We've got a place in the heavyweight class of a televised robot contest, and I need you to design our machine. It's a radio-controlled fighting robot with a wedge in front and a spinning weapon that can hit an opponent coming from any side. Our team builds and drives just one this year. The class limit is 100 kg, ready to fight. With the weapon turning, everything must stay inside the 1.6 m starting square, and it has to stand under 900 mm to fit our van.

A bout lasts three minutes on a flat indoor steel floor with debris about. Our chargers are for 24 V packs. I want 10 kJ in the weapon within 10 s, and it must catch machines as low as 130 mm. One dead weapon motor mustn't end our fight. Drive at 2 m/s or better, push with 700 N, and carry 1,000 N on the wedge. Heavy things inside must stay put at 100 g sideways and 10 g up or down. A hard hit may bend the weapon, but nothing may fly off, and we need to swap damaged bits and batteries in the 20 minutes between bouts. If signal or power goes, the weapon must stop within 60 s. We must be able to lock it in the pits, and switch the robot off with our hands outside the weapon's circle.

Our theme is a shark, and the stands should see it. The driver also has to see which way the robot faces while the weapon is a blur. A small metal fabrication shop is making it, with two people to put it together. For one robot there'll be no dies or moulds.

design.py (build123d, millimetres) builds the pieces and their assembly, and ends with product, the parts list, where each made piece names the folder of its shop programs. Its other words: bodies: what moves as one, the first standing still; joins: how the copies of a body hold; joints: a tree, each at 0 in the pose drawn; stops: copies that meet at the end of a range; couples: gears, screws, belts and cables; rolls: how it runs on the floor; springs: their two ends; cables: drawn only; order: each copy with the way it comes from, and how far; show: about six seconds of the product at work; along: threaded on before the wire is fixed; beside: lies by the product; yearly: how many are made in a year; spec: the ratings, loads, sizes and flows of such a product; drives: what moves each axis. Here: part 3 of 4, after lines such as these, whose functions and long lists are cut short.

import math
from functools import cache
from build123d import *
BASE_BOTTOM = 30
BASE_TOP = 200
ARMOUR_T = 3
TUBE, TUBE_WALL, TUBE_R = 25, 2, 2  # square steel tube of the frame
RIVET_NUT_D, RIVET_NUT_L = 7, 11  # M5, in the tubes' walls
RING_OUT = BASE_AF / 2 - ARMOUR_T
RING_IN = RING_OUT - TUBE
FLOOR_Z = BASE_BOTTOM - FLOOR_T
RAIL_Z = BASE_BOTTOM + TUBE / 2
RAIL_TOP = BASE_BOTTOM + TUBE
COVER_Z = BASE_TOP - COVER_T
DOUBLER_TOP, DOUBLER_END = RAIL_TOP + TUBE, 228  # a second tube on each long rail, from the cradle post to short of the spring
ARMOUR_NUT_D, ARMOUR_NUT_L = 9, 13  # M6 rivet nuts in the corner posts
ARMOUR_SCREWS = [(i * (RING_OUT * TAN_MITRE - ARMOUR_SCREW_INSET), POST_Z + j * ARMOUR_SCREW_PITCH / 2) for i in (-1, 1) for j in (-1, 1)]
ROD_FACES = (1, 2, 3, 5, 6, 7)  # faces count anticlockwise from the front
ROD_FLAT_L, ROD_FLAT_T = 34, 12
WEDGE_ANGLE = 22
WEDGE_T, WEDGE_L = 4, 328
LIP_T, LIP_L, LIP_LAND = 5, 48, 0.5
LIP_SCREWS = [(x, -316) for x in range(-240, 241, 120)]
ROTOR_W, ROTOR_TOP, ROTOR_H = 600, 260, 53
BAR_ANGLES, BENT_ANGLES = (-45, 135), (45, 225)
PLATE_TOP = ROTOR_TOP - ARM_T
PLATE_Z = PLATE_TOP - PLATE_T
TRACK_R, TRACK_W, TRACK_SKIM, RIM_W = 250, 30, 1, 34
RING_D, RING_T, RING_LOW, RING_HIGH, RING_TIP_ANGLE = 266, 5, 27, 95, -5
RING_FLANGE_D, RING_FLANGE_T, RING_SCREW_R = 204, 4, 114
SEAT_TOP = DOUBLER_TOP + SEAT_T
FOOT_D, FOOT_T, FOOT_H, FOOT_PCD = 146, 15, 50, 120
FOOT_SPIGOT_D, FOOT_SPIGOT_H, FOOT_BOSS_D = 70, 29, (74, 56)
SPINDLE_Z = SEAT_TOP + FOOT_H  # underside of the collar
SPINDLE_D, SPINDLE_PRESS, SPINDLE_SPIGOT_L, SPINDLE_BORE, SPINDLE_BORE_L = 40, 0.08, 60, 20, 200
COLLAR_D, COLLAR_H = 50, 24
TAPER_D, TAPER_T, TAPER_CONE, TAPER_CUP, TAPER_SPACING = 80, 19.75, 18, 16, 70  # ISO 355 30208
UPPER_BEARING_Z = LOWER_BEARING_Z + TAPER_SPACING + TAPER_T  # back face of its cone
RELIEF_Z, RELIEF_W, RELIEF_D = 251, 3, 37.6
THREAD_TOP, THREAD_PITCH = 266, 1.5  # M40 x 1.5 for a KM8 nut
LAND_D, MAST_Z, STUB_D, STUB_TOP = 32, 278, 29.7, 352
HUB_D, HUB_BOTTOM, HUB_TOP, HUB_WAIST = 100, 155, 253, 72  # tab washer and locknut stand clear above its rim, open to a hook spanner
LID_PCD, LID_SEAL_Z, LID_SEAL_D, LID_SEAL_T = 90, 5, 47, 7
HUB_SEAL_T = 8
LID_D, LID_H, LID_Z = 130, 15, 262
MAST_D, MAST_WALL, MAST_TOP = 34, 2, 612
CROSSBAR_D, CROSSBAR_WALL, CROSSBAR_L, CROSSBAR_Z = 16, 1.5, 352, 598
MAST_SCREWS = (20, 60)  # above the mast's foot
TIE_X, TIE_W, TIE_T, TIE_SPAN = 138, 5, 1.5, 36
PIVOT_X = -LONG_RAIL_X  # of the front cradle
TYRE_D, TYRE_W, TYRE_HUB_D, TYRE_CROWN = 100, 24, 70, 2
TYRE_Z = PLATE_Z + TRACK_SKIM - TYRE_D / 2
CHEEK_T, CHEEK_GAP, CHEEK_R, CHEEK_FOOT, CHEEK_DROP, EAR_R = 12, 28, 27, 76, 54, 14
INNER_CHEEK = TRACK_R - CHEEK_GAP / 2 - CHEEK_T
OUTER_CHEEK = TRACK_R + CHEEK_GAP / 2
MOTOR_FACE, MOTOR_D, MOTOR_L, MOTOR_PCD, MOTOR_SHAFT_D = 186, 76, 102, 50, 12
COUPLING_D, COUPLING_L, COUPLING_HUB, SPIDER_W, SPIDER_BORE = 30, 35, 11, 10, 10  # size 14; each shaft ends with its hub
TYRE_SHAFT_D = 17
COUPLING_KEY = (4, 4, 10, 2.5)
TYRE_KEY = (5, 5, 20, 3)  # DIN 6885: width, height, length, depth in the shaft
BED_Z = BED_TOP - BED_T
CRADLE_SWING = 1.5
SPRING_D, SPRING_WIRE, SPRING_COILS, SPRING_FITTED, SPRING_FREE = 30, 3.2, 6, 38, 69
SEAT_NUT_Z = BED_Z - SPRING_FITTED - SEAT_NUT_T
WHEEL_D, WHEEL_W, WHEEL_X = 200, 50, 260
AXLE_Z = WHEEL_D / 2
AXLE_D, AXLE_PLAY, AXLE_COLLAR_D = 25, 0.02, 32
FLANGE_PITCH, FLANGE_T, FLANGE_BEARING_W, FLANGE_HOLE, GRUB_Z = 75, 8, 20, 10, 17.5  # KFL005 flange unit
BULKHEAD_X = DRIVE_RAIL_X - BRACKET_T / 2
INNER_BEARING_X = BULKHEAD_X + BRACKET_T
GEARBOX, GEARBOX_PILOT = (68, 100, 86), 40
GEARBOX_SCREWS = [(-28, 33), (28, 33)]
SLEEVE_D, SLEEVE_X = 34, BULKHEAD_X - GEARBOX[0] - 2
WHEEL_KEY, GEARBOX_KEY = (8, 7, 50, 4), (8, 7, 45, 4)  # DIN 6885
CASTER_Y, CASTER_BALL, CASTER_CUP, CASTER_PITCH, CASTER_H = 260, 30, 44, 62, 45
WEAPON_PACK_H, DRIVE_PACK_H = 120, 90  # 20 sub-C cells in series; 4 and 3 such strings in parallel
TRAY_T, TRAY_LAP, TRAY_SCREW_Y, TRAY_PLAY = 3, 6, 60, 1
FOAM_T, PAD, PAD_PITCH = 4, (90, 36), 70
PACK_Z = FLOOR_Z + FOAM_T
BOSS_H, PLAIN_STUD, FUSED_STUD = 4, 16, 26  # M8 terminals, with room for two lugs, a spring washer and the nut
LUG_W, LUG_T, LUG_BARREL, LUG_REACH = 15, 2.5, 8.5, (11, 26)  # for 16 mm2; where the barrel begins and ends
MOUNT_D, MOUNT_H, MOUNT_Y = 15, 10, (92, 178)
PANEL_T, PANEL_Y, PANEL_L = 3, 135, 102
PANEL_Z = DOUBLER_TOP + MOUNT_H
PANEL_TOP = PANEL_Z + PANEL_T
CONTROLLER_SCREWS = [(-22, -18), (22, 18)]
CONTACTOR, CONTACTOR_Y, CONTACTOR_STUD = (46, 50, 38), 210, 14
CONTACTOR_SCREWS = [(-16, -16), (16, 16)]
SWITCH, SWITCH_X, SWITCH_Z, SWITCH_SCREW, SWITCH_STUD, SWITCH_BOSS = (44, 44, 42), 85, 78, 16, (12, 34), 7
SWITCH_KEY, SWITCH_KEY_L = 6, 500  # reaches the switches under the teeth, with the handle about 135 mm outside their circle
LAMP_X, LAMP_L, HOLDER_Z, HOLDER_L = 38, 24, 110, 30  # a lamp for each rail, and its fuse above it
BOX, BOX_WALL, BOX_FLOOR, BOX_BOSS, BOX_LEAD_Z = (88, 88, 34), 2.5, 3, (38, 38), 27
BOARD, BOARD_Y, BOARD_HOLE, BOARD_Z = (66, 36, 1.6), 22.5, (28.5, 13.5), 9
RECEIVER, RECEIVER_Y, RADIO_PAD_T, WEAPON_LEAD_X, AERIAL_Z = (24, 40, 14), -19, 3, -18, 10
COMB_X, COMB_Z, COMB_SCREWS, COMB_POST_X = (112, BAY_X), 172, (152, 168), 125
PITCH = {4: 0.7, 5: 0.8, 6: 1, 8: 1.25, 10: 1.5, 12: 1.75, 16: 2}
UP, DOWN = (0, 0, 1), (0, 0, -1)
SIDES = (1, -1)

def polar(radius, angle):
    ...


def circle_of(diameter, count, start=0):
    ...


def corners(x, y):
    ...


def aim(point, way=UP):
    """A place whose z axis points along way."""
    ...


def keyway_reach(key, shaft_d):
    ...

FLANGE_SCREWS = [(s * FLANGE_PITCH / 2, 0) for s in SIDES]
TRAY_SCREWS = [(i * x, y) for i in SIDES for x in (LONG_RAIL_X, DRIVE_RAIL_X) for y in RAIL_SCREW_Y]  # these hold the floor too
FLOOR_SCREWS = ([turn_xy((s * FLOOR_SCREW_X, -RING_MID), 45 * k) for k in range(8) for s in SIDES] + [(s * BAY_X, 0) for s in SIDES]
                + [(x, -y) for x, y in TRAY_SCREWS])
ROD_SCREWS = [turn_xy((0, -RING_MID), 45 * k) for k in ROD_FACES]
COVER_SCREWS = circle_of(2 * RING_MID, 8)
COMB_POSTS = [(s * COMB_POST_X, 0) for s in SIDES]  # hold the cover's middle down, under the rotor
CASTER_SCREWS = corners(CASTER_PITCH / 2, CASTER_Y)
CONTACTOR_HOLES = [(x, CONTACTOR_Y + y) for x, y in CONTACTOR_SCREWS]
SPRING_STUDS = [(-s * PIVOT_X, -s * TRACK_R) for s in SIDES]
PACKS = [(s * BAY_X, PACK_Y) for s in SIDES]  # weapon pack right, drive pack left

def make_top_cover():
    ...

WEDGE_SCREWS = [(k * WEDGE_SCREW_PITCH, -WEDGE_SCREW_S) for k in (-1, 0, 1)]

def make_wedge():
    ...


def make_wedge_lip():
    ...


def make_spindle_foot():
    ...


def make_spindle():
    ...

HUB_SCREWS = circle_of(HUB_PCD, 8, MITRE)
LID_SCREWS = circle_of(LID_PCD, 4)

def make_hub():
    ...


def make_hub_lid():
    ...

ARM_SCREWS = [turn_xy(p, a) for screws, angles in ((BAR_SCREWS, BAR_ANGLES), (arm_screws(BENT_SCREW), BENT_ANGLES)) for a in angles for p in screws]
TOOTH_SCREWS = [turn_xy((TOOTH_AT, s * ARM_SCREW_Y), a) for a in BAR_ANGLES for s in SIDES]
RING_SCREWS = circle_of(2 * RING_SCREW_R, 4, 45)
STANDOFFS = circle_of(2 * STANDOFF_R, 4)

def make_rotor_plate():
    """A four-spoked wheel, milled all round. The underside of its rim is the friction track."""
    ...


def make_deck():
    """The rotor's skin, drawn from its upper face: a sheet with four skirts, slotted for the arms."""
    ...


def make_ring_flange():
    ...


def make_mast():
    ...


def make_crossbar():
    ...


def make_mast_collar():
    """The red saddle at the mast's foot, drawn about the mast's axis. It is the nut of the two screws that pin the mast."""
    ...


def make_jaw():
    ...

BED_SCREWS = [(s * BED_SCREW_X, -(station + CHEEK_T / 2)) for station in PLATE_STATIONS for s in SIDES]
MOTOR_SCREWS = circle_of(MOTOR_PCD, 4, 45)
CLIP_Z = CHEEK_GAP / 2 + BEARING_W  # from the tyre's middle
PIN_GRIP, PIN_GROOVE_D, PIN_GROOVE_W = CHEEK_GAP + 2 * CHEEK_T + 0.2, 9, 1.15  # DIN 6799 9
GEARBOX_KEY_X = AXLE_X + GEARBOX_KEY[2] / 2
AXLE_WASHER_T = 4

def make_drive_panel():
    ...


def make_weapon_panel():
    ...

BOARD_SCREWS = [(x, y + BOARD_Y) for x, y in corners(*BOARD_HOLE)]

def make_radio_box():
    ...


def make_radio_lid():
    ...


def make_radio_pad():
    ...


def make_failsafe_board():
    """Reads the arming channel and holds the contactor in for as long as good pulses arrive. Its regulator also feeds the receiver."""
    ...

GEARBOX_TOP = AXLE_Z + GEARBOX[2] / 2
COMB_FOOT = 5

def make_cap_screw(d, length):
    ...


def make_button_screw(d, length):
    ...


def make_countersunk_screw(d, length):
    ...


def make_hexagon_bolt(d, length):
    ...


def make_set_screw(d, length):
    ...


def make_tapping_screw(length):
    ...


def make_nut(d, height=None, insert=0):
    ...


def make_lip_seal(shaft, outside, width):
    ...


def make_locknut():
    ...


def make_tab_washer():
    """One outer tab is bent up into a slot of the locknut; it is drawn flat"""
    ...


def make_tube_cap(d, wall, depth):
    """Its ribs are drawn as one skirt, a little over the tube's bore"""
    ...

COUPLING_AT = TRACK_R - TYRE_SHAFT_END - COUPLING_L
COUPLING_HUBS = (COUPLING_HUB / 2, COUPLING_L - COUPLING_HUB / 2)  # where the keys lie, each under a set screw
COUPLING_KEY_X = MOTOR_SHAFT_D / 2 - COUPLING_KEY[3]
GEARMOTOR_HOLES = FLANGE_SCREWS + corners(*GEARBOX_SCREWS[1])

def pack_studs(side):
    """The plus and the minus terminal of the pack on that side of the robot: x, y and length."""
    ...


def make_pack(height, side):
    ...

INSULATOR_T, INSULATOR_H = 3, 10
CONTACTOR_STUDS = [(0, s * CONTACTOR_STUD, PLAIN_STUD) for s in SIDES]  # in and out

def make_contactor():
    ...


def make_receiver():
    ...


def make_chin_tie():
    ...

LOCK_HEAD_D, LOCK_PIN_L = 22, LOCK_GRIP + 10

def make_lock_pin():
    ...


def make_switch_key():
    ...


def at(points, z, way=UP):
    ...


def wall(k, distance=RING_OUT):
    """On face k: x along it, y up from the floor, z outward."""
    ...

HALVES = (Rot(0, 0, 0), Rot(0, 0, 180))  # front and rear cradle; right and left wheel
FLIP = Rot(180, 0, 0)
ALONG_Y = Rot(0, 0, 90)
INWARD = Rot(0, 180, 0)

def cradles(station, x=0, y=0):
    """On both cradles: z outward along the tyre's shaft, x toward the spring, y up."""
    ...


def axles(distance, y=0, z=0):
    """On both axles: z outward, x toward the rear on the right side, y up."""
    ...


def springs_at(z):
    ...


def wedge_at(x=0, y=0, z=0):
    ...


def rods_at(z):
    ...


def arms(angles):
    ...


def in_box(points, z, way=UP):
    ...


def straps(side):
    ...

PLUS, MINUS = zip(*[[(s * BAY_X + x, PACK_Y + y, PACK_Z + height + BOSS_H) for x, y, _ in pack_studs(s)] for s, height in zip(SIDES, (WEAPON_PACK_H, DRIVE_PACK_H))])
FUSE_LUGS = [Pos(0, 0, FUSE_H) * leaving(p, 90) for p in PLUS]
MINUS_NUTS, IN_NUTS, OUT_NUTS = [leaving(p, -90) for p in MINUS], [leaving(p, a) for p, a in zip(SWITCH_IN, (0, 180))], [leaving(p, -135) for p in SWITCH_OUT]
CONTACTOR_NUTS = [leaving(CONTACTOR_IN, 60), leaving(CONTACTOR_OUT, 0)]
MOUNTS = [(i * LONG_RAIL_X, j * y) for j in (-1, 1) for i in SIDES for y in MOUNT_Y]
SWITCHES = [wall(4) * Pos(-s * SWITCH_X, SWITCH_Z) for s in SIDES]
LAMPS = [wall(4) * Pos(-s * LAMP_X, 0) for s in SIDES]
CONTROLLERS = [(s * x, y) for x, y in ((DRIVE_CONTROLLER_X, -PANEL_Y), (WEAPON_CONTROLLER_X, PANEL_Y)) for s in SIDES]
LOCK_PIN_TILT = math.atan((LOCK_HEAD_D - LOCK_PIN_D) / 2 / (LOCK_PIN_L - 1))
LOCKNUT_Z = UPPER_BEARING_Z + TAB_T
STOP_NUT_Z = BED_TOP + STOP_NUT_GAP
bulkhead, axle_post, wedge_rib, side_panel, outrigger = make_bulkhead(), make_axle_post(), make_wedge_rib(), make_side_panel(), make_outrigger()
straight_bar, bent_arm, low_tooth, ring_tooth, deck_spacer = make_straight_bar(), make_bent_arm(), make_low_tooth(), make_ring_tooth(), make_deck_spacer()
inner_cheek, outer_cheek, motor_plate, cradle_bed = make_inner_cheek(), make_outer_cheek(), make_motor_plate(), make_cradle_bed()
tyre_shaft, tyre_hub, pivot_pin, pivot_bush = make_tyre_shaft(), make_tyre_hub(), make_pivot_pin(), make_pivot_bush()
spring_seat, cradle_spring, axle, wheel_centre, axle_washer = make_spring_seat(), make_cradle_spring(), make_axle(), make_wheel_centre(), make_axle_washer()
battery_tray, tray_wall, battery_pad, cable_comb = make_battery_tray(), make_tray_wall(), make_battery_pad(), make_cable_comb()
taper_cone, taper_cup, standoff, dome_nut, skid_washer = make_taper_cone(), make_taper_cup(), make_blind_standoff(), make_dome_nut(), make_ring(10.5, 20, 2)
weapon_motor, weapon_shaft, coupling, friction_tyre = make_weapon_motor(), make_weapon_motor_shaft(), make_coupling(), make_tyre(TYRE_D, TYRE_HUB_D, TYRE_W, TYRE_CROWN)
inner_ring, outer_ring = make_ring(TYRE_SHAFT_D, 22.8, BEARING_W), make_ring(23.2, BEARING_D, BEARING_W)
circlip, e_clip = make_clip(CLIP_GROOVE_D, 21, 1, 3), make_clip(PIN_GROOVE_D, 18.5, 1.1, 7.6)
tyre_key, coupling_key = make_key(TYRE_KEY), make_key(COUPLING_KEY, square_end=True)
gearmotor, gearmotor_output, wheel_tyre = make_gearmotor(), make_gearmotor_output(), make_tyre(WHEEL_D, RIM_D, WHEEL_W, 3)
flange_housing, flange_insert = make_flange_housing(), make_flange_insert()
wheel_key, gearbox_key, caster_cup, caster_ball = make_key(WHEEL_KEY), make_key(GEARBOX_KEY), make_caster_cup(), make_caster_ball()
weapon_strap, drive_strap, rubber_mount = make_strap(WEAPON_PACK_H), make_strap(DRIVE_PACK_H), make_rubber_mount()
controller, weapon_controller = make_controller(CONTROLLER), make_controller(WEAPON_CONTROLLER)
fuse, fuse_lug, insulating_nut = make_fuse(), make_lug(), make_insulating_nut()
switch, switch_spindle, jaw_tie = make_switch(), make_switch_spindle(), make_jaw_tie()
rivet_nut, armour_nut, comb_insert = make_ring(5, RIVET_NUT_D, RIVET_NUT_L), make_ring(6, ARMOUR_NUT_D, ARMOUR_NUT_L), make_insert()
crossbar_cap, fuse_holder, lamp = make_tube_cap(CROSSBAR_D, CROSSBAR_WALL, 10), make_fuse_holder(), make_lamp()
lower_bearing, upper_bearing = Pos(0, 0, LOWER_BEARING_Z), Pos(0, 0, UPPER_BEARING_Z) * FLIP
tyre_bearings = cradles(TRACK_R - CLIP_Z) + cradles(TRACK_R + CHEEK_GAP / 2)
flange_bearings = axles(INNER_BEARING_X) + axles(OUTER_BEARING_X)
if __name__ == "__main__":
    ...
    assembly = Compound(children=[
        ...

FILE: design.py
        Pos(0, 0, COVER_Z) * make_top_cover(),  # Top cover-1
        *[p * make_button_screw(5, 16) for p in at(COVER_SCREWS + COMB_POSTS, BASE_TOP)],  # Cover screw
        *[wall(k, RING_IN) * Pos(0, RAIL_Z) * ALONG_Y * outrigger for k in ROD_FACES],  # Outrigger
        *[p * make_button_screw(5, 20) for p in at(ROD_SCREWS, FLOOR_Z, DOWN)],  # Outrigger screw
        *[p * skid_washer for p in rods_at(ROD_FLAT_T / 2) + rods_at(-ROD_FLAT_T / 2 - 2)],  # Skid washer
        *[p * make_hexagon_bolt(10, 25) for p in rods_at(ROD_FLAT_T / 2 + 2)],  # Skid bolt
        *[p * FLIP * dome_nut for p in rods_at(-ROD_FLAT_T / 2 - 2)],  # Skid nut
        wedge_at(z=-WEDGE_T) * make_wedge(),  # Wedge-1
        *[wedge_at(x, y) * make_button_screw(10, 16) for x, y in WEDGE_SCREWS],  # Wedge screw
        wedge_at() * make_wedge_lip(),  # Wedge lip-1
        *[wedge_at(x, y, LIP_T) * make_countersunk_screw(5, 10) for x, y in LIP_SCREWS],  # Lip screw

        Pos(0, 0, SEAT_TOP) * make_spindle_foot(),  # Spindle foot-1
        *[p * make_cap_screw(12, 25) for p in at(circle_of(FOOT_PCD, 6, 30), SEAT_TOP + FOOT_T)],  # Foot screw
        Pos(0, 0, SPINDLE_Z) * make_spindle(),  # Spindle-1
        Pos(0, 0, SEAT_TOP - FOOT_SPIGOT_H) * FLIP * make_cap_screw(16, 45),  # Spindle screw-1
        *[p * taper_cone for p in (lower_bearing, upper_bearing)],  # Rotor bearing cone
        *[p * taper_cup for p in (lower_bearing, upper_bearing)],  # Rotor bearing cup
        Pos(0, 0, UPPER_BEARING_Z) * make_tab_washer(),  # Tab washer-1
        Pos(0, 0, LOCKNUT_Z) * make_locknut(),  # Locknut-1
        Pos(0, 0, PLATE_Z) * make_hub(),  # Hub-1
        Pos(0, 0, HUB_BOTTOM) * make_lip_seal(COLLAR_D, TAPER_D, HUB_SEAL_T),  # Hub seal-1
        Pos(0, 0, LID_Z) * make_hub_lid(),  # Hub lid-1
        Pos(0, 0, LID_Z + LID_SEAL_Z + LID_SEAL_T) * FLIP * make_lip_seal(LAND_D, LID_SEAL_D, LID_SEAL_T),  # Lid seal-1
        *[p * make_countersunk_screw(5, 35) for p in at(LID_SCREWS, LID_Z + LID_H)],  # Lid screw
        Pos(0, 0, PLATE_Z) * make_rotor_plate(),  # Rotor plate-1
        *[p * make_cap_screw(10, 35) for p in at(HUB_SCREWS, PLATE_TOP)],  # Hub screw
        Pos(0, 0, ROTOR_TOP) * make_deck(),  # Deck-1
        *[p * standoff for p in at(STANDOFFS, PLATE_TOP)],  # Deck standoff
        *[p * make_cap_screw(6, 30) for p in at(STANDOFFS, PLATE_Z, DOWN)],  # Deck screw
        *[p * deck_spacer for p in at(RING_SCREWS, PLATE_TOP)],  # Deck spacer
        Pos(0, 0, ROTOR_TOP) * make_ring_flange(),  # Ring flange-1
        *[p * ring_tooth for p in arms((RING_TIP_ANGLE, RING_TIP_ANGLE + 180))],  # Ring tooth
        *[p * make_button_screw(6, 35) for p in at(RING_SCREWS, ROTOR_TOP + RING_FLANGE_T)],  # Ring screw
        *[p * straight_bar for p in arms(BAR_ANGLES)],  # Straight bar
        *[p * low_tooth for p in arms(BAR_ANGLES)],  # Low tooth
        *[p * bent_arm for p in arms(BENT_ANGLES)],  # Bent arm
        *[p * make_countersunk_screw(12, 35) for p in at(ARM_SCREWS, ROTOR_TOP)],  # Arm screw
        *[p * make_countersunk_screw(12, 40) for p in at(TOOTH_SCREWS, ROTOR_TOP)],  # Tooth screw

        Pos(0, 0, MAST_Z) * make_mast(),  # Mast-1
        Pos(0, 0, CROSSBAR_Z) * make_crossbar(),  # Crossbar-1

        Pos(0, 0, MAST_TOP) * make_tube_cap(MAST_D, MAST_WALL, 5),  # Mast cap-1
        *[aim((s * CROSSBAR_L / 2, 0, CROSSBAR_Z), (s, 0, 0)) * crossbar_cap for s in SIDES],  # Crossbar cap
        Pos(0, 0, MAST_Z) * make_mast_collar(),  # Mast collar-1
        *[aim((0, MAST_D / 2, MAST_Z + z), (0, 1, 0)) * make_cap_screw(5, 40) for z in MAST_SCREWS],  # Mast screw
        Pos(0, 0, CROSSBAR_Z) * make_jaw(),  # Jaw-1
        *[Pos(s * TIE_X, 0, CROSSBAR_Z) * jaw_tie for s in SIDES],  # Jaw tie
        Pos(0, 0, CROSSBAR_Z) * make_chin_tie(),  # Chin tie-1

        *[half * Pos(0, 0, BED_Z) * cradle_bed for half in HALVES],  # Cradle bed
        *[p * motor_plate for p in cradles(MOTOR_FACE)],  # Motor plate
        *[p * INWARD * inner_cheek for p in cradles(INNER_CHEEK + CHEEK_T)],  # Inner cheek
        *[p * INWARD * outer_cheek for p in cradles(OUTER_CHEEK + CHEEK_T)],  # Outer cheek
        *[half * p * make_cap_screw(6, 20) for half in HALVES for p in at(BED_SCREWS, BED_Z, DOWN)],  # Bed screw
        *[p * weapon_motor for p in cradles(MOTOR_FACE)],  # Weapon motor
        *[p * weapon_shaft for p in cradles(MOTOR_FACE)],  # Weapon motor shaft
        *[p * Pos(x, y) * make_cap_screw(6, 20) for p in cradles(MOTOR_FACE + CHEEK_T) for x, y in MOTOR_SCREWS],  # Motor screw
        *[p * coupling for p in cradles(COUPLING_AT)],  # Coupling
        *[p * turn * coupling_key for z, turn in zip(COUPLING_HUBS, (Rot(), FLIP)) for p in cradles(COUPLING_AT + z, COUPLING_KEY_X)],  # Coupling key
        *[p * Rot(0, 90, 0) * make_set_screw(4, 6) for z in COUPLING_HUBS for p in cradles(COUPLING_AT + z, COUPLING_KEY_X + COUPLING_KEY[1] + 6)],  # Coupling screw
        *[p * tyre_shaft for p in cradles(TRACK_R)],  # Tyre shaft
        *[p * tyre_key for p in cradles(TRACK_R, TYRE_SHAFT_D / 2 - TYRE_KEY[3])],  # Tyre key
        *[p * tyre_hub for p in cradles(TRACK_R)],  # Tyre hub
        *[p * friction_tyre for p in cradles(TRACK_R)],  # Friction tyre
        *[p * inner_ring for p in tyre_bearings],  # Tyre bearing inner
        *[p * outer_ring for p in tyre_bearings],  # Tyre bearing outer
        *[p * circlip for p in cradles(TRACK_R - CLIP_Z - 1) + cradles(TRACK_R + CLIP_Z)],  # Circlip
        *[p * pivot_bush for p in cradles(TRACK_R - TUBE / 2, PIVOT_X) + [q * FLIP for q in cradles(TRACK_R + TUBE / 2, PIVOT_X)]],  # Pivot bush
        *[p * pivot_pin for p in cradles(INNER_CHEEK, PIVOT_X)],  # Pivot pin
        *[p * Rot(0, 0, -90) * e_clip for p in cradles(INNER_CHEEK + PIN_GRIP, PIVOT_X)],  # Pivot clip
        *[p * FLIP * make_hexagon_bolt(8, 120) for p in springs_at(FLOOR_Z)],  # Spring stud
        *[p * make_nut(8) for p in springs_at(RAIL_TOP)],  # Stud nut
        *[p * make_nut(8, 4) for p in springs_at(SEAT_NUT_Z - 4)],  # Seat locknut
        *[p * spring_seat for p in springs_at(SEAT_NUT_Z)],  # Spring seat
        *[p * cradle_spring for p in springs_at(BED_Z - SPRING_FITTED)],  # Cradle spring
        *[p * make_nut(8, insert=2.4) for p in springs_at(STOP_NUT_Z)],  # Stop nut

        *[Pos(s * BULKHEAD_X, 0, AXLE_Z) * Rot(0, 90 - 90 * s, 0) * gearmotor for s in SIDES],  # Gearmotor
        *[p * gearmotor_output for p in axles(SLEEVE_X)],  # Gearmotor output
        *[p * Pos(x, y) * make_cap_screw(8, 16) for p in axles(INNER_BEARING_X) for x, y in GEARBOX_SCREWS],  # Gearbox screw
        *[p * flange_housing for p in flange_bearings],  # Flange bearing
        *[p * flange_insert for p in flange_bearings],  # Flange bearing insert
        *[p * aim((0, AXLE_D / 2 + 5, GRUB_Z), (0, 1, 0)) * make_set_screw(4, 5) for p in flange_bearings],  # Insert screw
        *[p * Pos(x, y, FLANGE_T) * make_cap_screw(8, 25) for p in flange_bearings[:2] for x, y in FLANGE_SCREWS],  # Inner flange screw
        *[p * Pos(x, y, FLANGE_T) * make_cap_screw(8, 25) for p in flange_bearings[2:] for x, y in FLANGE_SCREWS],  # Outer flange screw
        *[p * Pos(x, y) * FLIP * make_nut(8, insert=2.4) for p in axles(RING_IN) for x, y in FLANGE_SCREWS],  # Flange nut
        *[p * axle for p in axles(0)],  # Axle
        *[p * wheel_centre for p in axles(WHEEL_X)],  # Wheel centre
        *[p * wheel_tyre for p in axles(WHEEL_X)],  # Wheel tyre
        *[p * wheel_key for p in axles(WHEEL_X, AXLE_D / 2 - WHEEL_KEY[3])],  # Wheel key
        *[p * gearbox_key for p in axles(GEARBOX_KEY_X, AXLE_D / 2 - GEARBOX_KEY[3])],  # Gearbox key
        *[p * axle_washer for p in axles(SLEEVE_X - AXLE_WASHER_T)],  # Axle washer
        *[p * FLIP * make_cap_screw(8, 20) for p in axles(SLEEVE_X - AXLE_WASHER_T)],  # Axle screw
        *[half * Pos(0, -CASTER_Y, CASTER_BALL / 2) * caster_cup for half in HALVES],  # Caster
        *[half * Pos(0, -CASTER_Y, CASTER_BALL / 2) * caster_ball for half in HALVES],  # Caster ball
        *[p * make_button_screw(5, 16) for p in at(CASTER_SCREWS, FLOOR_Z - 3, DOWN)],  # Caster screw
        *[p * make_nut(5, insert=1.5) for p in at(CASTER_SCREWS, BASE_BOTTOM)],  # Caster nut

        *[p * battery_tray for p in at(PACKS, FLOOR_Z - TRAY_T)],  # Battery tray
        *[p * half * tray_wall for p in at(PACKS, FLOOR_Z) for half in HALVES],  # Tray wall
        *[p * make_button_screw(5, 16) for p in at(TRAY_SCREWS, FLOOR_Z - TRAY_T, DOWN)],  # Tray screw
        *[p * Pos(0, k * PAD_PITCH) * battery_pad for p in at(PACKS, FLOOR_Z) for k in (-1, 0, 1)],  # Battery pad
        Pos(*PACKS[0], PACK_Z) * make_pack(WEAPON_PACK_H, 1),  # Battery pack-1
        Pos(*PACKS[1], PACK_Z) * make_pack(DRIVE_PACK_H, -1),  # Drive pack-1
        *[p * weapon_strap for p in straps(1)],  # Battery strap
        *[p * drive_strap for p in straps(-1)],  # Drive strap
        Pos(PLUS[0]) * fuse,  # Main fuse-1
        Pos(PLUS[1]) * fuse,  # Drive fuse-1
        *[p * fuse_lug for p in FUSE_LUGS],  # Fuse lug
        *[p * Pos(0, 0, LUG_T) * insulating_nut for p in FUSE_LUGS],  # Insulating nut
        *[p * Rot(0, 0, 30) * make_nut(8) for p in MINUS_NUTS + IN_NUTS + OUT_NUTS + CONTACTOR_NUTS],  # Terminal nut
        *[p * rubber_mount for p in at(MOUNTS, DOUBLER_TOP)],  # Rubber mount
        *[p * make_button_screw(5, 8) for p in at(MOUNTS, PANEL_TOP)],  # Mount screw
        Pos(0, -PANEL_Y, PANEL_Z) * make_drive_panel(),  # Drive panel-1
        Pos(0, PANEL_Y, PANEL_Z) * make_weapon_panel(),  # Weapon panel-1
        *[p * controller for p in at(CONTROLLERS[:2], PANEL_TOP)],  # Speed controller
        *[p * weapon_controller for p in at(CONTROLLERS[2:], PANEL_TOP)],  # Weapon controller
        *[p * Pos(x, y, -PANEL_T) * FLIP * make_button_screw(4, 10) for p in at(CONTROLLERS, PANEL_TOP) for x, y in CONTROLLER_SCREWS],  # Controller screw
        Pos(0, CONTACTOR_Y, BASE_BOTTOM) * make_contactor(),  # Contactor-1
        *[p * make_button_screw(4, 10) for p in at(CONTACTOR_HOLES, FLOOR_Z, DOWN)],  # Contactor screw
        Pos(0, -PANEL_Y, PANEL_TOP) * make_radio_box(),  # Radio box-1
        Pos(0, -PANEL_Y, PANEL_TOP + BOX[2]) * make_radio_lid(),  # Radio lid-1
        *[p * make_tapping_screw(9.5) for p in in_box(corners(*BOX_BOSS), -PANEL_T, DOWN) + in_box(corners(*BOX_BOSS), BOX[2] + BOX_WALL)],  # Box screw
        Pos(0, -PANEL_Y, PANEL_TOP + BOX_FLOOR) * make_radio_pad(),  # Radio pad-1
        in_box([(0, RECEIVER_Y)], BOX_FLOOR + RADIO_PAD_T)[0] * make_receiver(),  # Receiver-1
        Pos(0, BOARD_Y - PANEL_Y, PANEL_TOP + BOARD_Z) * make_failsafe_board(),  # Failsafe board-1
        *[p * make_tapping_screw(9.5) for p in in_box(BOARD_SCREWS, BOARD_Z + BOARD[2])],  # Board screw
        *[p * switch for p in SWITCHES],  # Master switch
        *[p * switch_spindle for p in SWITCHES],  # Switch spindle
        *[p * Pos(0, s * SWITCH_SCREW, ARMOUR_T) * make_button_screw(5, 10) for p in SWITCHES for s in SIDES],  # Switch screw
        *[p * Pos(0, SWITCH_Z, ARMOUR_T) * lamp for p in LAMPS],  # Power lamp
        *[p * Pos(0, SWITCH_Z) * FLIP * make_nut(12, 6) for p in LAMPS],  # Lamp nut
        *[p * Pos(0, HOLDER_Z, ARMOUR_T) * fuse_holder for p in LAMPS],  # Panel fuse
        *[p * Pos(0, HOLDER_Z) * FLIP * make_nut(12, 6) for p in LAMPS],  # Fuse nut
        *[half * Pos(0, 0, GEARBOX_TOP) * cable_comb for half in HALVES],  # Cable comb
        *[p * comb_insert for p in at(COMB_POSTS, COVER_Z)],  # Comb insert
        *[p * make_button_screw(4, 12) for p in at([(s * x, 0) for s in SIDES for x in COMB_SCREWS], GEARBOX_TOP + COMB_FOOT)],  # Comb screw

        Pos(0, RING_OUT + 60, LOCK_HEAD_D / 2 * math.cos(LOCK_PIN_TILT)) * Rot(0, 90 - math.degrees(LOCK_PIN_TILT), 0) * ALONG_Y * make_lock_pin(),  # Lock pin-1
        Pos(0, RING_OUT + 100, SWITCH_KEY / 2) * Rot(0, 90, 0) * ALONG_Y * make_switch_key(),  # Switch key-1
    ])


# ================================================================ the product
def copies(name, *numbers):
    return [f"{name}-{n}" for n in numbers]


def first(name, count, start=1):
    return copies(name, *range(start, start + count))


def each(number, *names):
    return [f"{name}-{number}" for name in names]


def made(material, finish):
    return {"material": material, "finish": finish}


def bought(name, finish=None, **more):
    return {"bought": name, **({"finish": finish} if finish else {}), **more}


def thread(d, start, end, male=False, pitch=None):
    return {"male": male, "d": d, "pitch": pitch or PITCH[d], "from": list(start), "to": list(end)}


def studs(height, places):
    return [thread(8, (x, y, height + BOSS_H + length), (x, y, height + BOSS_H), True) for x, y, length in places]


BLACK, GREEN, DARK = "#1b1b1e paint", "#2fd060 paint", "blackened steel"
FRAME_STEEL, TOUGH_STEEL, PLATE_ALLOY, SHEET_ALLOY = "structural steel S355", "alloy steel 42CrMo4", "aluminium 6061-T6", "aluminium 5052-H32"
FRAME_PIECES = ("End rail", "Rod rail", "Top rail", "Long rail", "Drive rail", "Cross rail", "Cradle post", "Corner post", "Spindle seat", "Bulkhead", "Axle post", "Wedge rib", "Wedge saddle",
                "Rail doubler", "Rod sleeve", "Pivot sleeve")
MADE = {
    **{name: made(FRAME_STEEL, BLACK) for name in FRAME_PIECES},
    **{name: made(PLATE_ALLOY, BLACK) for name in ("Front panel", "Rear panel", "Side panel", "Mast", "Crossbar")},
    **{name: made(PLATE_ALLOY, "aluminium") for name in ("Floor", "Hub lid", "Deck spacer", "Cradle bed", "Motor plate", "Inner cheek", "Outer cheek", "Tyre hub", "Wheel centre", "Drive panel", "Weapon panel")},
    **{name: made("aluminium 7075-T6", "aluminium") for name in ("Spindle foot", "Hub", "Spring seat")},
    **{name: made(TOUGH_STEEL, "steel") for name in ("Spindle", "Straight bar", "Bent arm", "Axle", "Tyre shaft")},
    **{name: made(TOUGH_STEEL, "#57514d steel") for name in ("Low tooth", "Outrigger")},
    **{name: made("PA12", "dark grey plastic") for name in ("Radio box", "Radio lid", "Cable comb")},
    **{name: made("foam", "dark grey foam") for name in ("Battery pad", "Radio pad")},
    "Aerial window": made("PC", "#33363a plastic"),
    "Top cover": made("PC", "#1b1b1e plastic"),
    "Wedge": made(FRAME_STEEL, GREEN),
    "Rotor plate": made("aluminium 7075-T6", BLACK),
    "Wedge lip": made("wear steel 450 HB", "#57514d steel"),
    "Deck": made(SHEET_ALLOY, BLACK),
    "Ring flange": made(SHEET_ALLOY, BLACK),
    "Ring tooth": made(SHEET_ALLOY, GREEN),
    "Mast collar": made(PLATE_ALLOY, "#b5453a paint"),
    "Jaw": made("PA12", "#dcc398 plastic"),
    "Pivot pin": made("steel C45", "steel"),
    "Pivot bush": made("phosphor bronze", "bronze"),
    "Cradle spring": made("spring steel", "steel"),
    "Axle washer": made("mild steel S235", "zinc steel"),
    **{name: made(SHEET_ALLOY, "aluminium") for name in ("Battery tray", "Tray wall")},
    "Failsafe board": made("FR4", "green plastic"),
}
PLANNED_THREADS = {
    "Spindle": [thread(SPINDLE_D, (0, 0, THREAD_TOP - SPINDLE_Z), (0, 0, RELIEF_Z + RELIEF_W - SPINDLE_Z), True, THREAD_PITCH)],
}
ROTOR_BEARING = "tapered roller bearing 30208, 40 x 80 x 19.75"
WEAPON_MOTOR = "brushed permanent-magnet motor 24 V 2.2 kW, 6000 rpm, 14 N m stall"
GEARMOTOR = "right-angle gear motor 24 V 20:1, 240 rpm, 167 N m and 210 A stall, hollow keyed output 25"
FLANGE_BEARING = "sealed two-bolt flange bearing unit KFL005, 25 bore"
CASTER = "spring-loaded ball caster 30 mm, flange mounted, 60 N preload, 10 N/mm, 2.5 mm travel, 1200 N"
MASTER_SWITCH = "battery master switch 48 V 300 A, 1000 A for 10 s, with detent, turned by a hexagon key"
CONTROLLER_THREADS = [thread(4, (x, y, 0), (x, y, 9)) for x, y in CONTROLLER_SCREWS]
BOUGHT = {
    "Floor screw": bought("ISO7380 M5x16"), "Cover screw": bought("ISO7380 M5x16", DARK), "Armour screw": bought("ISO7380 M6x16", BLACK),
    "Outrigger screw": bought("ISO7380 M5x20"), "Skid washer": bought("ISO7089 M10"), "Skid bolt": bought("ISO4017 M10x25"), "Skid nut": bought("DIN1587 M10"),
    "Wedge screw": bought("ISO7380 M10x16", GREEN), "Lip screw": bought("ISO10642 M5x10", DARK),
    "Foot screw": bought("ISO4762 M12x25"), "Spindle screw": bought("ISO4762 M16x45"), "Lid screw": bought("ISO10642 M5x35"), "Hub screw": bought("ISO4762 M10x35", DARK),
    "Deck screw": bought("ISO4762 M6x30"), "Ring screw": bought("ISO7380 M6x35", DARK), "Arm screw": bought("ISO10642 M12x35"), "Tooth screw": bought("ISO10642 M12x40"),
    "Mast screw": bought("ISO4762 M5x40", DARK), "Bed screw": bought("ISO4762 M6x20"), "Motor screw": bought("ISO4762 M6x20"),
    "Tyre bearing inner": bought("BEARING 6003"), "Tyre bearing outer": bought("BEARING 6003"), "Pivot clip": bought("DIN6799 9"),
    "Spring stud": bought("ISO4017 M8x120"), "Stud nut": bought("ISO4032 M8"), "Seat locknut": bought("ISO4035 M8"), "Stop nut": bought("ISO7040 M8"),
    "Gearbox screw": bought("ISO4762 M8x16"), "Inner flange screw": bought("ISO4762 M8x25"), "Outer flange screw": bought("ISO4762 M8x25"),
    "Flange nut": bought("ISO7040 M8"), "Insert screw": bought("ISO4026 M4x5"), "Axle screw": bought("ISO4762 M8x20"),
    "Caster screw": bought("ISO7380 M5x16"), "Caster nut": bought("ISO7040 M5"), "Tray screw": bought("ISO7380 M5x16"),
    "Terminal nut": bought("ISO4032 M8", "brass"), "Mount screw": bought("ISO7380 M5x8"), "Controller screw": bought("ISO7380 M4x10"), "Contactor screw": bought("ISO7380 M4x10"),
    "Box screw": bought("TAPPING 2.9x9.5"), "Board screw": bought("TAPPING 2.9x9.5"), "Switch screw": bought("ISO7380 M5x10", DARK), "Lamp nut": bought("ISO4035 M12x1"),
    "Comb screw": bought("ISO7380 M4x12"), "Comb insert": bought("INSERT M5x10"), "Coupling screw": bought("ISO4026 M4x6"),
    "Rotor bearing cone": bought(ROTOR_BEARING, "steel", material="steel", grams=280),
    "Rotor bearing cup": bought(ROTOR_BEARING, "steel", material="steel", grams=150),
    "Rivet nut": bought("flush-head rivet nut M5, knurled, grip 0.5 to 3", "zinc steel", material="steel", grams=1.7, threads=[thread(5, (0, 0, 0), (0, 0, RIVET_NUT_L))]),
    "Armour nut": bought("flush-head rivet nut M6, knurled, grip 0.5 to 3", "zinc steel", material="steel", grams=3.5, threads=[thread(6, (0, 0, 0), (0, 0, ARMOUR_NUT_L))]),
    "Mast cap": bought("ribbed tube plug 34", "black plastic", material="LDPE", grams=3),
    "Crossbar cap": bought("ribbed tube plug 16", "black plastic", material="LDPE", grams=1),
    "Tab washer": bought("tab washer MB8", "steel", material="steel", grams=12),
    "Locknut": bought("bearing locknut KM8, M40 x 1.5", "steel", material="steel", grams=85, threads=[thread(SPINDLE_D, (0, 0, 0), (0, 0, 9), pitch=THREAD_PITCH)]),
    "Hub seal": bought("radial lip seal 50 x 80 x 8 NBR", "black rubber", material="rubber NBR", grams=40),
    "Lid seal": bought("radial lip seal 32 x 47 x 7 NBR", "black rubber", material="rubber NBR", grams=12),
    "Deck standoff": bought("blind self-clinching standoff M6 x 16", BLACK, material="steel", grams=5, threads=[thread(6, (0, 0, 0), (0, 0, 13))]),
    **{name: bought("cable tie 5 mm", "black plastic", material="PA6", grams=2, flexible=True) for name in ("Jaw tie", "Chin tie")},
    "Weapon motor": bought(WEAPON_MOTOR, "#2a2d33 paint", material="steel", grams=1700, threads=[thread(6, (x, y, 0), (x, y, -10)) for x, y in MOTOR_SCREWS]),
    "Weapon motor shaft": bought(WEAPON_MOTOR, "steel", material="steel", grams=50),
    "Coupling": bought("jaw coupling size 14, 30 x 35, steel hubs, keyed bores 12, 16 N m, 32 N m peak", "steel", material="steel", grams=120,
                       threads=[thread(4, (COUPLING_D / 2, 0, z), (keyway_reach(COUPLING_KEY, MOTOR_SHAFT_D), 0, z)) for z in COUPLING_HUBS]),
    "Coupling key": bought("parallel key DIN 6885 AB 4 x 4 x 10", "steel", material="steel", grams=1.2),
    "Tyre key": bought("parallel key DIN 6885 A 5 x 5 x 20", "steel", material="steel", grams=4),
    "Friction tyre": bought("solid rubber tyre 100 x 24, bore 70, crowned, for bonding", "black rubber", material="rubber NR", grams=110),
    "Circlip": bought("circlip DIN 471 17 x 1", DARK, material="spring steel", grams=1, flexible=True),
    "Gearmotor": bought(GEARMOTOR, "#2a2d33 paint", material="aluminium", grams=3100,
                        threads=[thread(8, (0, y, z), (-16, y, z)) for y, z in GEARMOTOR_HOLES]
                        + [thread(4, (x - BULKHEAD_X, 0, s * GEARBOX[2] / 2), (x - BULKHEAD_X, 0, s * (GEARBOX[2] / 2 - 9))) for x in COMB_SCREWS for s in SIDES]),
    "Gearmotor output": bought(GEARMOTOR, "steel", material="steel", grams=220),
    "Flange bearing": bought(FLANGE_BEARING, "zinc", material="zinc", grams=170),
    "Flange bearing insert": bought(FLANGE_BEARING, "steel", material="steel", grams=60, threads=[thread(4, (0, (SLEEVE_D + 1) / 2, GRUB_Z), (0, AXLE_D / 2, GRUB_Z))]),
    "Wheel tyre": bought("solid rubber tyre 200 x 50, bore 148, for bonding", "black rubber", material="rubber NR", grams=740),
    "Wheel key": bought("parallel key DIN 6885 A 8 x 7 x 50", "steel", material="steel", grams=21),
    "Gearbox key": bought("parallel key DIN 6885 A 8 x 7 x 45", "steel", material="steel", grams=19),
    "Caster": bought(CASTER, "zinc steel", material="steel", grams=290),
    "Caster ball": bought(CASTER, "steel", material="steel", grams=110),
    "Battery pack": bought("NiCd battery pack 24 V 9.6 Ah, 80 high-rate sub-C cells, 16 milliohm, 500 A burst", "#2456a8 plastic", material="PVC", grams=5000,
                           threads=studs(WEAPON_PACK_H, pack_studs(1))),
    "Drive pack": bought("NiCd battery pack 24 V 7.2 Ah, 60 high-rate sub-C cells, 21 milliohm, 375 A burst", "#2456a8 plastic", material="PVC", grams=3750,
                         threads=studs(DRIVE_PACK_H, pack_studs(-1))),
    **{name: bought("webbing strap 25 mm with cam buckle", "black fabric", material="fabric", grams=30, flexible=True) for name in ("Battery strap", "Drive strap")},
    "Main fuse": bought("slow-blow terminal fuse 58 V 300 A, carries 400 A for 10 s", "grey plastic", material="ceramic", grams=18),
    "Drive fuse": bought("terminal fuse 58 V 200 A", "#c9a227 plastic", material="ceramic", grams=18),
    "Insulating nut": bought("insulating nut M8 for terminal fuses, with moulded flange and sleeve", "red plastic", material="PPS-GF40", grams=7,
                             threads=[thread(8, (0, 0, 0), (0, 0, INSULATOR_H))]),
    "Fuse lug": bought("tinned tubular cable lug 16 mm2, hole 10.5", "zinc", material="copper", grams=9),
    "Rubber mount": bought("rubber bobbin mount 15 x 10, M5 male and female", "black rubber", material="steel", grams=7,
                           threads=[thread(5, (0, 0, 0), (0, 0, -8), True), thread(5, (0, 0, MOUNT_H), (0, 0, MOUNT_H - 6))]),
    "Speed controller": bought("reversible speed controller 24 V 120 A, 300 A peak, with fan, brake, isolated input, limits of current and speed, and stall cut-out",
                               "dark grey plastic", material="aluminium", grams=130, threads=CONTROLLER_THREADS),
    "Weapon controller": bought("speed controller 24 V 200 A continuous, 400 A peak, with fan, brake, isolated input, limits of current, speed and motor heat (I2t), and stall cut-out",
                                "dark grey plastic", material="aluminium", grams=220, threads=CONTROLLER_THREADS),
    "Contactor": bought("sealed DC contactor 200 A, 600 A inrush, coil 24 V 5 W", "black plastic", material="PA6-GF30", grams=260,
                        threads=studs(CONTACTOR[2], CONTACTOR_STUDS) + [thread(4, (x, y, 0), (x, y, 9)) for x, y in CONTACTOR_SCREWS]),
    "Receiver": bought("four-channel radio receiver 2.4 GHz 5 V with failsafe", "black plastic", material="ABS", grams=15),
    "Master switch": bought(MASTER_SWITCH, "black plastic", material="PA6-GF30", grams=140,
                            threads=[thread(5, (0, s * SWITCH_SCREW, 0), (0, s * SWITCH_SCREW, -10)) for s in SIDES]
                            + [thread(8, *[(s * SWITCH_STUD[0], SWITCH[1] / 2 + SWITCH_BOSS + y, -SWITCH_STUD[1]) for y in (PLAIN_STUD, 0)], True) for s in SIDES]),
    "Switch spindle": bought(MASTER_SWITCH, "red plastic", material="PA6-GF30", grams=3),
    "Panel fuse": bought("panel fuse holder 5 x 20, M12 x 1, with 2 A ceramic fuse", "black plastic", material="PA6-GF30", grams=7, threads=[thread(12, (0, 0, 0), (0, 0, -14), True, 1)]),
    "Fuse nut": bought("ISO4035 M12x1"),
    "Power lamp": bought("panel lamp LED 24 V 0.5 W, M12 x 1", "green plastic", material="PC", grams=10, threads=[thread(12, (0, 0, 0), (0, 0, -16), True, 1)]),
    "Lock pin": bought("ball-lock pin 10 x 90 with button head", "steel", material="stainless steel", grams=85),
    "Switch key": bought("T-handle hexagon key 6 x 500", DARK, material="steel", grams=140),
}

# ---------------------------------------------------------------- bodies, joins, joints
BODIES = {
    "frame": ["Floor-1"],
    "rotor": [*each(1, "Hub", "Hub seal", "Hub lid", "Lid seal", "Rotor plate", "Deck", "Ring flange"), *first("Hub screw", 8), *first("Arm screw", len(ARM_SCREWS)),
              *[c for name in ("Rotor bearing cup", "Ring tooth", "Straight bar", "Low tooth", "Bent arm") for c in first(name, 2)],
              *[c for name in ("Lid screw", "Deck standoff", "Deck screw", "Deck spacer", "Ring screw", "Tooth screw") for c in first(name, 4)]],
}
BOTTOM_RING = ["End rail-1", *first("Rod rail", 3), "End rail-2", *first("Rod rail", 3, 4)]  # by face
TOP_RING = first("Top rail", 8)
# The frame is MIG welded, with the beads dressed flush under the armour and the bushes; the aluminium ring, mast and trays are TIG welded.
# Each low tooth is MIG welded to its bar with preheat, and the two are hardened as one.
WELDS = [(ring[k], ring[k - 1]) for ring in (BOTTOM_RING, TOP_RING) for k in range(8)]
WELDS += [(f"Corner post-{k + 1}", ring[(k + step) % 8]) for ring in (BOTTOM_RING, TOP_RING) for k in range(8) for step in (0, 1)]
WELDS += list(zip(first("Rod sleeve", 6), first("Rod rail", 6)))
WELDS += [("Mast-1", "Crossbar-1"), ("Ring tooth-1", "Ring tooth-2")]
JOINS = [["Spindle-1", "Spindle foot-1", "press"], ["Hub seal-1", "Hub-1", "press"], ["Lid seal-1", "Hub lid-1", "press"], ["Aerial window-1", "Front panel-1", "glue"],
         ["Mast cap-1", "Mast-1", "press"], ["Chin tie-1", "Jaw-1", "tie"], ["Chin tie-1", "Mast-1", "tie"],
         ["Radio pad-1", "Radio box-1", "glue"], ["Receiver-1", "Radio pad-1", "glue"],  # double-sided tape
         *[[standoff_copy, "Deck-1", "press"] for standoff_copy in first("Deck standoff", 4)]]
TRAY_RAILS = [f"{name}-{n}" for n in (1, 2) for name in ("Long rail", "Drive rail") for _ in SIDES]
NUTTED_RAILS = ([rail for rail in BOTTOM_RING for _ in SIDES] + first("Cross rail", 2) + 2 * TRAY_RAILS
                + TOP_RING[2:] + TOP_RING[:2] + 2 * copies("Rail doubler", 1, 1, 2, 2))
# A rivet nut holds by its knurl, its thin head and a bulge behind the wall; it is drawn as a plain sleeve
JOINS += [[f"Rivet nut-{n}", rail, "crimp"] for n, rail in enumerate(NUTTED_RAILS, 1)]
JOINS += [[f"Armour nut-{4 * k + n}", f"Corner post-{(k - (x < 0)) % 8 + 1}", "crimp"] for k in range(8) for n, (x, _) in enumerate(ARMOUR_SCREWS, 1)]
JOINTS = [{"name": "rotor", "type": "hinge", "on": "frame", "moves": "rotor", "at": [0, 0, PLATE_Z], "axis": [0, 0, -1]}]
PACK_NAMES, STRAP_NAMES = ("Battery pack", "Drive pack"), ("Battery strap", "Drive strap")
STOPS, COUPLES, SPRINGS, DRIVES = [], [], [], []
for n, s, end, side, circuit in ((1, 1, "front", "right", "weapon"), (2, -1, "rear", "left", "drive")):
    cradle, tyre, wheel, ball, key = f"{end} cradle", f"{end} tyre", f"{side} wheel", f"{end} ball", f"{circuit} switch"
    BODIES[cradle] = [*each(n, "Cradle bed", "Motor plate", "Inner cheek", "Outer cheek", "Weapon motor", "Pivot pin", "Pivot clip"),
                      *first("Bed screw", 6, 6 * n - 5), *first("Motor screw", 4, 4 * n - 3), *copies("Tyre bearing outer", n, n + 2)]
    BODIES[tyre] = [*each(n, "Tyre shaft", "Weapon motor shaft", "Coupling", "Tyre key", "Tyre hub", "Friction tyre"),
                    *[c for name in ("Tyre bearing inner", "Circlip", "Coupling key", "Coupling screw") for c in copies(name, n, n + 2)]]
    BODIES[wheel] = [*each(n, "Axle", "Gearmotor output", "Wheel centre", "Wheel tyre", "Wheel key", "Gearbox key", "Axle washer", "Axle screw"),
                     *copies("Flange bearing insert", n, n + 2), *copies("Insert screw", n, n + 2)]
    BODIES[ball], BODIES[key] = [f"Caster ball-{n}"], [f"Switch spindle-{n}"]
    long_rail, doubler, drive_rail, axle_face = f"Long rail-{n}", f"Rail doubler-{n}", f"Drive rail-{n}", 4 * n - 2
    post, tray, tray_walls = f"Cradle post-{3 - n}", f"Battery tray-{n}", first("Tray wall", 2, 2 * n - 1)
    WELDS += [(long_rail, "End rail-1"), (long_rail, "End rail-2"), (long_rail, doubler), (long_rail, post), (long_rail, f"Cross rail-{n}"),
              (doubler, post), (doubler, "Spindle seat-1"), each(n, "Pivot sleeve", "Cradle post"), tray_walls, *[(tray, copy) for copy in tray_walls],
              (drive_rail, f"Cross rail-{n}"), (drive_rail, BOTTOM_RING[axle_face - 1]), (drive_rail, BOTTOM_RING[axle_face + 1]), (drive_rail, f"Bulkhead-{n}"),
              (f"Axle post-{n}", BOTTOM_RING[axle_face]), (f"Axle post-{n}", TOP_RING[axle_face]),
              (f"Wedge rib-{n}", "End rail-1"), (f"Wedge rib-{n}", "Top rail-1"), (f"Wedge rib-{n}", "Wedge saddle-1"), (f"Ring tooth-{n}", "Ring flange-1"),
              (f"Low tooth-{n}", f"Straight bar-{n}")]
    JOINS += [[f"Rotor bearing cup-{n}", "Hub-1", "press"],  # the cones slide on the spindle, and the locknut sets them
              [f"Friction tyre-{n}", f"Tyre hub-{n}", "glue"], [f"Wheel tyre-{n}", f"Wheel centre-{n}", "glue"],
              *[[f"Tyre bearing inner-{k}", f"Tyre shaft-{n}", "press"] for k in (n, n + 2)],
              *[[f"Pivot bush-{k}", f"Pivot sleeve-{n}", "press"] for k in (n, n + 2)],
              *[[strap, tray_walls[0], "tie"] for strap in first(STRAP_NAMES[n - 1], 2)],  # buckled through the walls' notches, not knotted
              *[[pad, tray, "glue"] for pad in first("Battery pad", 3, 3 * n - 2)],  # self-adhesive
              [f"Comb insert-{n}", f"Cable comb-{n}", "press"],  # melted in
              [f"Crossbar cap-{n}", "Crossbar-1", "press"], [f"Jaw tie-{n}", "Jaw-1", "tie"], [f"Jaw tie-{n}", "Crossbar-1", "tie"]]
    JOINTS += [
        # The tyre is drawn unsqueezed. As it gives and wears, or with the rotor off, the cradle rises up to 4 degrees, to its stop nut
        {"name": cradle, "type": "hinge", "on": "frame", "moves": cradle, "at": [s * PIVOT_X, -s * TRACK_R, TYRE_Z], "axis": [0, s, 0], "range": [0, CRADLE_SWING]},
        {"name": tyre, "type": "hinge", "on": cradle, "moves": tyre, "at": [0, -s * TRACK_R, TYRE_Z], "axis": [0, -s, 0]},
        {"name": wheel, "type": "hinge", "on": "frame", "moves": wheel, "at": [s * WHEEL_X, 0, AXLE_Z], "axis": [1, 0, 0]},
        # The ball rolls any way and rides on its spring; its hinge is that of driving straight
        {"name": ball, "type": "hinge", "on": "frame", "moves": ball, "at": [0, -s * CASTER_Y, CASTER_BALL / 2], "axis": [1, 0, 0]},
        {"name": key, "type": "hinge", "on": "frame", "moves": key, "at": [s * SWITCH_X, RING_OUT, SWITCH_Z], "axis": [0, 1, 0], "range": [0, 90],
         "holds_by": each(n, "Master switch", "Switch spindle")}]
    STOPS += [{"joint": cradle, "at": 0, "between": [f"Friction tyre-{n}", "Rotor plate-1"]}, {"joint": cradle, "at": CRADLE_SWING, "between": each(n, "Cradle bed", "Spring seat")}]
    COUPLES += [{"follows": tyre, "drive": "rotor", "ratio": TRACK_R / (TYRE_D / 2), "between": [f"Friction tyre-{n}", "Rotor plate-1"], "friction": True}]
    SPRINGS += [{"copy": f"Cradle spring-{n}", "from": ["frame", [*SPRING_STUDS[n - 1], BED_Z - SPRING_FITTED]], "to": [cradle, [*SPRING_STUDS[n - 1], BED_Z]]}]
    # The weapon motors sit on the tyres' shafts, and are listed at the rotor that they turn
    # Each weapon motor starts the rotor with 5 x 7.6 N m, at its controller's limit of 200 A. A worn tyre passes 8 N m at a friction of 0.6;
    # a new one slips at 13 N m at a friction of 1 and at 16 at 1.4, which the coupling bears.
    # Together they bring its 5.8 kg m2 to 600 rpm (11 kJ) in under 8 s, and the controllers hold it there with 5 x 2.5 N m each.
    DRIVES += [{"joint": "rotor", "by": each(n, "Weapon motor", "Weapon motor shaft"), "rated": 15, "peak": 38, "speed": 600 * 6},
               {"joint": wheel, "by": each(n, "Gearmotor", "Gearmotor output"), "rated": 35, "peak": 120, "speed": 240 * 6}]
JOINS += [[a, b, "weld"] for a, b in WELDS]
PIT_TOOLS, CHARGE = ["Lock pin-1", "Switch key-1"], 500
BODIES["pit tools"] = PIT_TOOLS
JOINTS += [{"name": "pit tools", "type": "slide", "on": "frame", "moves": "pit tools", "at": [0, RING_OUT + 80, 0], "axis": [0, 1, 0], "range": [0, CHARGE], "loose": True}]


# ---------------------------------------------------------------- order of assembly
# Every screw that goes into a tapped hole or a rivet nut is set with threadlocker, but for those of the trays, the armour and the cover, whose polycarbonate it cracks.
# Hub and foot are warmed to take their cups and spindle.
def put(names, way=UP, travel=60, **more):
    return {"put": [names] if isinstance(names, str) else names, "from": list(way), "travel": travel, **more}


def group(name, *steps):
    return {"group": name, "steps": [{"put": steps[0] if isinstance(steps[0], list) else [steps[0]]}, *steps[1:]]}


def outward(k):
    return (*polar(1, 45 * k - 90), 0)

WEDGE_UP = (0, *polar(1, 90 + WEDGE_ANGLE))
FRONT, REAR = (0, -1, 0), (0, 1, 0)
ORDER = [
    {"put": [BOTTOM_RING[0]]},
    put(BOTTOM_RING[2::2]), put(BOTTOM_RING[1::2]), put(first("Long rail", 2) + first("Drive rail", 2)), put(first("Cross rail", 2)),
    *[put(f"Rod sleeve-{n}", outward(k), 30) for n, k in enumerate(ROD_FACES, 1)], put(first("Rail doubler", 2)),
    *[group(f"post {n}", f"Cradle post-{n}", put(f"Pivot sleeve-{n}", FRONT, 30)) for n in (1, 2)], put("@post 1", travel=150), put("@post 2", travel=150),
    put(["Spindle seat-1", *first("Bulkhead", 2), *first("Axle post", 2), *first("Corner post", 8), *first("Wedge rib", 2)], travel=150),
    put("Wedge saddle-1", WEDGE_UP), put(TOP_RING[0::2]), put(TOP_RING[1::2]),
    put(first("Rivet nut", len(FLOOR_SCREWS + TRAY_SCREWS)), DOWN, 15), put(first("Rivet nut", len(COVER_SCREWS + MOUNTS), len(FLOOR_SCREWS + TRAY_SCREWS) + 1), travel=15),
    *[put(first("Armour nut", 4, 4 * k + 1), outward(k), 15) for k in range(8)],
    put("Floor-1", DOWN), put(first("Floor screw", len(FLOOR_SCREWS)), DOWN, 20),
    put(first("Caster", 2) + first("Caster ball", 2), DOWN), put(first("Caster screw", 4), DOWN, 25), put(first("Caster nut", 4), travel=20),
]
for n, s in ((1, 1), (2, -1)):
    out, inward = (s, 0, 0), (-s, 0, 0)
    ORDER += [
        {"put": each(n, "Gearmotor", "Gearmotor output"), "path": [[-8 * s, 0, 0], [0, 0, 200]]},
        # The gearbox is centred by its pilot. Both bearings float on their screws, and are tightened when the axle is in, the inner one through the wheel's holes.
        # Each comes with its grub screw, which is tightened on the axle last.
        *[group(f"bearing {k}", each(k, "Flange bearing", "Flange bearing insert"), put(f"Insert screw-{k}", travel=40)) for k in (n, n + 2)], put(f"@bearing {n}", UP, 150),
        put(first("Inner flange screw", 2, 2 * n - 1), out, 35), put(first("Gearbox screw", 2, 2 * n - 1), out, 25),
        group(f"wheel {n}", f"Wheel centre-{n}", put(f"Wheel tyre-{n}", out)), put(f"@wheel {n}", UP, 220),
        group(f"axle {n}", f"Axle-{n}", put(f"Wheel key-{n}", (0, s, 0), 20)), put(f"@axle {n}", out, 230),
        put(f"Gearbox key-{n}", inward, 50), put(f"Axle washer-{n}", inward, 20), put(f"Axle screw-{n}", inward, 30),
        put(f"@bearing {n + 2}", out, 40), put(first("Outer flange screw", 2, 2 * n - 1), out, 30), put(first("Flange nut", 2, 2 * n - 1), inward, 14),
    ]
ORDER += [
    group("spindle", "Spindle foot-1", put("Spindle-1", travel=80), put("Spindle screw-1", DOWN)), put("@spindle", travel=200), put(first("Foot screw", 6), travel=40),
    put("Contactor-1", travel=200), put(first("Contactor screw", 2), DOWN, 20), put(first("Terminal nut", 2, 7), travel=30),
    put(first("Rubber mount", 8), travel=20),
    group("radio", "Radio box-1", put("Radio pad-1"), put(["Receiver-1", "Failsafe board-1"]), put(first("Board screw", 4)), put("Radio lid-1"), put(first("Box screw", 4, 5))),
    group("drive panel", "Drive panel-1", put(first("Speed controller", 2)), put(first("Controller screw", 4), DOWN, 20), put("@radio"), put(first("Box screw", 4), DOWN, 20)),
    group("weapon panel", "Weapon panel-1", put(first("Weapon controller", 2)), put(first("Controller screw", 4, 5), DOWN, 20)),
    put("@drive panel", travel=200), put("@weapon panel", travel=200), put(first("Mount screw", 8), travel=20),
    put(first("Spring stud", 2), DOWN, 120), put(first("Stud nut", 2), travel=90), put(first("Seat locknut", 2), travel=90), put(first("Spring seat", 2), travel=90), put(first("Cradle spring", 2), travel=90),
]
for n, s in ((1, 1), (2, -1)):
    out, inward = (0, -s, 0), (0, s, 0)
    ORDER += [
        put(f"Pivot bush-{n}", inward, 20), put(f"Pivot bush-{n + 2}", out, 20),
        group(f"motor {n}", each(n, "Weapon motor", "Weapon motor shaft"), put(f"Coupling key-{n}", (s, 0, 0), 20), put(f"Coupling-{n}", out, 40),
              put(f"Coupling screw-{n}", (s, 0, 0), 20), put(f"Motor plate-{n}", out, 50), put(first("Motor screw", 4, 4 * n - 3), out, 30)),
        group(f"tyre {n}", f"Tyre hub-{n}", put(f"Friction tyre-{n}", out, 40)),
        group(f"cradle {n}", f"Tyre shaft-{n}", put(f"Tyre key-{n}", (s, 0, 0), 20), put(f"@tyre {n}", out),
              put(each(n, "Tyre bearing inner", "Tyre bearing outer"), inward), put(each(n + 2, "Tyre bearing inner", "Tyre bearing outer"), out),
              put(f"Circlip-{n}", inward, 30), put(f"Circlip-{n + 2}", out, 20), put(f"Inner cheek-{n}", inward), put(f"Outer cheek-{n}", out),
              put(f"Coupling key-{n + 2}", (s, 0, 0), 20), put(f"@motor {n}", inward), put(f"Coupling screw-{n + 2}", (s, 0, 0), 20),
              put(f"Cradle bed-{n}", DOWN, 30), put(first("Bed screw", 6, 6 * n - 5), DOWN, 30)),
        put(f"@cradle {n}", travel=150), put(f"Pivot pin-{n}", inward, 62), put(f"Pivot clip-{n}", travel=20), put(f"Stop nut-{n}", travel=30),
        group(f"tray {n}", f"Battery tray-{n}", put(f"Tray wall-{2 * n - 1}"), put(f"Tray wall-{2 * n}", travel=90), put(first("Battery pad", 3, 3 * n - 2), travel=90),
              put(f"{PACK_NAMES[n - 1]}-1", travel=90), {"put": first(STRAP_NAMES[n - 1], 2), "in_place": "threaded"}),
        put(f"@tray {n}", DOWN, 180), put(first("Tray screw", 4, 4 * n - 3), DOWN, 20),
    ]
ORDER += [
    put(first("Cable comb", 2)), put(first("Comb screw", 4), travel=20), put(first("Comb insert", 2), travel=15),
    group("rear panel", "Rear panel-1", *[put(each(n, "Master switch", "Switch spindle"), FRONT) for n in (1, 2)], put(first("Switch screw", 4), REAR, 20),
          put(first("Power lamp", 2) + first("Panel fuse", 2), REAR, 40), put(first("Lamp nut", 2) + first("Fuse nut", 2), FRONT, 40)),
    put("@rear panel", REAR),
    put(first("Terminal nut", 6), travel=25),
    put(each(1, "Main fuse", "Drive fuse"), travel=30), put(first("Fuse lug", 2), travel=20), put(first("Insulating nut", 2), travel=25),
    put("Front panel-1", travel=200), put("Aerial window-1", FRONT, 20),
    *[put(f"Side panel-{n}", outward(k), 30) for n, k in enumerate(ROD_FACES, 1)],
    *[put(first("Armour screw", 4, 4 * k + 1), outward(k), 20) for k in range(8)],
    *[put(f"Outrigger-{n}", outward(k)) for n, k in enumerate(ROD_FACES, 1)],
    put(first("Outrigger screw", 6), DOWN, 25), put(first("Skid washer", 6), travel=20), put(first("Skid bolt", 6), travel=35),
    put(first("Skid washer", 6, 7), DOWN, 15), put(first("Skid nut", 6), DOWN, 14),
    group("wedge", "Wedge-1", put("Wedge lip-1", WEDGE_UP, 20), put(first("Lip screw", 5), WEDGE_UP, 20)), put("@wedge", WEDGE_UP), put(first("Wedge screw", 3), WEDGE_UP, 25),
    group("hub", "Hub-1", put(each(1, "Rotor bearing cone", "Rotor bearing cup"), DOWN), put("Hub seal-1", DOWN, 20), put(each(2, "Rotor bearing cone", "Rotor bearing cup"))),
    put("@hub", travel=220), put("Tab washer-1", travel=120), put("Locknut-1", travel=120),
    put("Top cover-1", travel=200), put(first("Cover screw", len(COVER_SCREWS + COMB_POSTS)), travel=20),
    group("ring", "Ring flange-1", put("Ring tooth-1", REAR), put("Ring tooth-2", UP, 110)),
    group("deck", "Deck-1", put(first("Deck standoff", 4), travel=25)),
    *[group(f"stepped arm {n}", f"Straight bar-{n}", put(f"Low tooth-{n}", DOWN, 30), put(first("Tooth screw", 2, 2 * n - 1), travel=50)) for n in (1, 2)],
    group("rotor", "Rotor plate-1", put(first("Deck spacer", 4), travel=20), put("@deck", travel=70), put(first("Deck screw", 4), DOWN, 40), put("@ring"), put(first("Ring screw", 4), travel=45),
          put("@stepped arm 1", travel=40), put("@stepped arm 2", travel=40), put(first("Bent arm", 2), travel=40), put(first("Arm screw", len(ARM_SCREWS)), travel=45)),
    # Between bouts, mast, lid and rotor lift off from above, and the bearings keep their setting.
    put("@rotor", travel=280), put(first("Hub screw", 8), travel=45),
    group("lid", "Hub lid-1", put("Lid seal-1", DOWN, 25)), put("@lid", travel=120), put(first("Lid screw", 4), travel=35),
    group("mast", "Mast-1", put("Crossbar-1", (1, 0, 0), 220), put("Mast cap-1", travel=15), *[put(f"Crossbar cap-{n}", (s, 0, 0), 15) for n, s in enumerate(SIDES, 1)]),
    put("@mast", travel=100), put("Mast collar-1", travel=100), put(first("Mast screw", 2), REAR, 45),
    put("Jaw-1", REAR), {"put": [*first("Jaw tie", 2), "Chin tie-1"], "in_place": "tied"},
    put(PIT_TOOLS, travel=30),
]


# ---------------------------------------------------------------- wiring
def lead(d, colour, *route, start="frame", end="frame"):
    """A cable along straight runs whose corners are rounded to 3.2 diameters."""
    points = [Vector(p) for p in route]
    ways = [(b - a).normalized() for a, b in zip(points, points[1:])]
    through = [(start, points[0], ways[0])]
    for corner, before, after in zip(points[1:], ways, ways[1:]):
        reach = 3.2 * d * math.tan(math.radians(before.get_angle(after)) / 2)
        through += [("frame", corner - before * reach, before), ("frame", corner + after * reach, after)]
    through.append((end, points[-1], ways[-1]))
    return {"d": d, "finish": f"{colour} rubber", "through": [[body, [round(v, 2) for v in p], [round(v, 3) for v in w]] for body, p, w in through]}
